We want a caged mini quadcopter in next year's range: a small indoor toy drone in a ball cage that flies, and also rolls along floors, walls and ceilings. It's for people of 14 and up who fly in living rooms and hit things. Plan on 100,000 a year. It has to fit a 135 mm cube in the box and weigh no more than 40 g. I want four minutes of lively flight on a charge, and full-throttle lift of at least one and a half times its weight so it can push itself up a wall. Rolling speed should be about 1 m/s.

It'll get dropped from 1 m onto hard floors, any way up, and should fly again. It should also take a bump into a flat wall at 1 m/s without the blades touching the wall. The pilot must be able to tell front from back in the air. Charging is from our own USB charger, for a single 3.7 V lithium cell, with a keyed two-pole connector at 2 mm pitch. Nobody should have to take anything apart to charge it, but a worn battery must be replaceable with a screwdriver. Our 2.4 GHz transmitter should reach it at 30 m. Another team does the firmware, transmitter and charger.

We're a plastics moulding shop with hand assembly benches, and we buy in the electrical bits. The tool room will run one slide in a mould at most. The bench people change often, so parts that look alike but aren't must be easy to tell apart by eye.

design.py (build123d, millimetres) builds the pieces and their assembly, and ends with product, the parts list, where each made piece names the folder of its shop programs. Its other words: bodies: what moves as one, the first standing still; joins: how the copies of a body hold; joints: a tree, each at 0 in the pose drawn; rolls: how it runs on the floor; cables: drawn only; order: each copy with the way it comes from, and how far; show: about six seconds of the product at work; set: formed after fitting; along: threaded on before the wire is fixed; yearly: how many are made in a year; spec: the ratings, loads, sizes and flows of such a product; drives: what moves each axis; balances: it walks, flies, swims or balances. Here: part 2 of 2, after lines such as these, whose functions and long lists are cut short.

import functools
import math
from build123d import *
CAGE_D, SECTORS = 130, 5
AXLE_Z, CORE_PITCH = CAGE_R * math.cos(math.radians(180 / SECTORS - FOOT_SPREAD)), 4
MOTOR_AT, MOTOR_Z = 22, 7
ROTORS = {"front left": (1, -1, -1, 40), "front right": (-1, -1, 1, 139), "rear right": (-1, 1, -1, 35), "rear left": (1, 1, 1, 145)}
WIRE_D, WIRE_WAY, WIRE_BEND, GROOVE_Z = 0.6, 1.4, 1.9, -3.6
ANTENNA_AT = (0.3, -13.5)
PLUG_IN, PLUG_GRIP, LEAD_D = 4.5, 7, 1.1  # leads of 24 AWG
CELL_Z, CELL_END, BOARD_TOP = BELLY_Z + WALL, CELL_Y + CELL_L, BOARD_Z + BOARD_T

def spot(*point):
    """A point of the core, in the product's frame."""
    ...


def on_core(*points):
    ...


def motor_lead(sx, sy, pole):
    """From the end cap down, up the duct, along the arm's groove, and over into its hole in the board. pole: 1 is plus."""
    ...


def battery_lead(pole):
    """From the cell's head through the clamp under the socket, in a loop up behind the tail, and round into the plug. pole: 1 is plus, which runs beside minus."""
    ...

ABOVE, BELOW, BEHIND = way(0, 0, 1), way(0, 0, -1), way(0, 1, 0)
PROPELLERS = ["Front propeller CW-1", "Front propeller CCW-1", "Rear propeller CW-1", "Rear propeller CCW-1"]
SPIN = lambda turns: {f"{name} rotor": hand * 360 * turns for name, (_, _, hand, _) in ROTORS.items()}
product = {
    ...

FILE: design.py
    "joints": [
        {"name": "cage", "type": "hinge", "on": "core", "moves": "cage", "at": [0, 0, AXLE_Z], "axis": [1, 0, 0]},
        *[{"name": f"{name} rotor", "type": "hinge", "on": "core", "moves": f"{name} rotor", "at": spot(sx * MOTOR_AT, sy * MOTOR_AT, MOTOR_Z), "axis": ABOVE}
          for name, (sx, sy, _, _) in ROTORS.items()],
    ],
    # Direct drive: 0.6 mN m an ampere and 1.3 ohm. A motor makes 36,000 rpm at its rated torque on a loaded cell.
    # Its propeller hovers at 23,000 rpm and 0.4 mN m, and at full throttle takes 0.76 mN m at 31,500 rpm for 17 g of thrust.
    "drives": [{"joint": f"{name} rotor", "by": [f"Motor stator-{k + 1}", f"Motor rotor-{k + 1}"], "rated": 0.0005, "peak": 0.0009, "speed": 216000, "brake": False}
               for k, name in enumerate(ROTORS)],
    "balances": True,
    "rolls": {"along": [0, -1, 0], "wheels": [["cage", "Cage boss half-1", "Cage pin half-1"]]},
    # Rails: VBAT, 3.7 V, 2 A in a hover, 5.3 A at full throttle and 6.1 A at the current limit, from the cell (6.25 A) through its two leads, the plug and socket J1 (9 A).
    #        The plug is the switch. Its leads are clamped in the tail, and are long enough to bring it out of the cage to the charger.
    #        The PTC lies in series inside the pack, and is its fuse.
    #        +3V0, 3.0 V and 40 mA, from regulator U1, for controller U2, six-axis sensor U3, radio U4, the eye lamps D5, D6 and the nose lamps D7, D8.
    # Motors, 1.3 A each, by two leads along their arm, on switches of 5.7 A: front left Q1 (holes J3, J4; shunt R18), front right Q2 (J5, J6; R19),
    # rear right Q3 (J7, J8; R20), rear left Q4 (J9, J10; R21). The antenna wire is on J2.
    # There is no brake, encoder or stop button. The controller is to keep the motors locked after plugging in until the pilot arms them,
    # only at zero throttle, to lock them again after two seconds of lying still at zero throttle, to hold each motor's mean current to 1.5 A, and to cut the gates
    # at zero throttle, on a lost signal, on a low cell (divider R1, R2), and when a shunt reads a blocked rotor (2.8 A) for 0.2 s, in which its winding gains 16 K.
    # Its firmware, the transmitter and the charger are not part of this design.
    "cables": [
        *[{"name": f"{name} motor lead", "d": WIRE_D, "finish": f"{colour} plastic", "through": motor_lead(sx, sy, pole)}
          for name, (sx, sy, hand, _) in ROTORS.items() for pole, colour in zip((1, -1), ("white", "black") if hand > 0 else ("red", "blue"))],
        {"name": "battery minus lead", "d": LEAD_D, "finish": "black rubber", "through": battery_lead(-1)},
        {"name": "battery plus lead", "d": LEAD_D, "finish": "red rubber", "through": battery_lead(1)},
        {"name": "antenna wire", "d": WIRE_D, "finish": "grey plastic", "through": on_core(
            ((*ANTENNA_AT, BOARD_TOP), (0, 0, 1)), ((0, -8, 4.4), (0, 1, 0.2)), ((0, 12, 4.4), (0, 1, -0.1)))},
    ],
    "order": [
        {"put": ["Axle-1"]},
        {"put": ["Frame-1"], "from": ABOVE, "travel": 15},  # the mould closes on the axle, and the frame is moulded round it
        *[{"put": [f"Motor stator-{k + 1}", f"Motor rotor-{k + 1}"], "from": ABOVE, "travel": 20} for k in range(4)],
        {"group": "board", "steps": [
            {"put": ["Flight board-1"]},
            {"put": ["Battery socket-1", "Nose lamp-1", "Nose lamp-2", "Foam pad-1"], "from": BELOW, "travel": 8},
        ]},
        {"put": ["@board"], "from": BELOW, "travel": 14},
        {"put": ["Board screw-1", "Board screw-2"], "from": BELOW, "travel": 16},  # then the motors' leads are soldered, from below
        {"group": "belly", "steps": [{"put": ["Belly-1"]}, {"put": ["Battery-1"], "from": ABOVE, "travel": 14}]},
        {"put": ["@belly"], "from": BELOW, "travel": 15},
        {"put": ["Canopy-1"], "from": ABOVE, "travel": 20},
        {"put": ["Shell screw-1", "Shell screw-2", "Shell screw-3"], "from": BELOW, "travel": 18},
        {"put": ["Battery plug-1"], "from": BEHIND, "travel": 12},
        {"put": PROPELLERS, "from": ABOVE, "travel": 10},
        {"group": "boss half", "steps": [{"put": ["Cage boss half-1"]}, {"put": ["Hub sleeve-1"], "from": [-1, 0, 0], "travel": 67}]},
        {"put": ["@boss half"], "from": [1, 0, 0], "travel": 65},
        {"group": "pin half", "steps": [{"put": ["Cage pin half-1"]}, {"put": ["Hub sleeve-2"], "from": [1, 0, 0], "travel": 69}]},
        {"put": ["@pin half"], "from": [-1, 0, 0], "travel": 65},
        {"put": [f"Seam screw-{k + 1}" for k in range(SECTORS)], "from": [-1, 0, 0], "travel": 30},
    ],
    "show": [
        {"move": SPIN(3), "seconds": 1.5},
        {"move": {**SPIN(11), "roll": 360}, "seconds": 2.5, "steady": True},
        {"move": {**SPIN(17), "roll": 0}, "seconds": 2},
    ],
    # The core brings 0.26 J from 1 m. On its seam or a pentagon the cage gives 20 to 33 mm at under 27 N; its struts strain by 4 to 8%, and moist nylon yields at 15%.
    # On a hub the axle's end meets some 500 N: the sleeve's floor bears 850 N, and the knurls in the frame 1200 N.
    # On a hexagon a flat wall starts over 6 mm from the blades, and a bump at 1 m/s takes up some 4 mm; a rotor that a harder one stops is cut off.
    "spec": {"size": [CAGE_D, CAGE_D, None], "grams": 35, "volts": 3.7, "watts": 11, "run_hours": 0.07, "drop_mm": 1000},
}
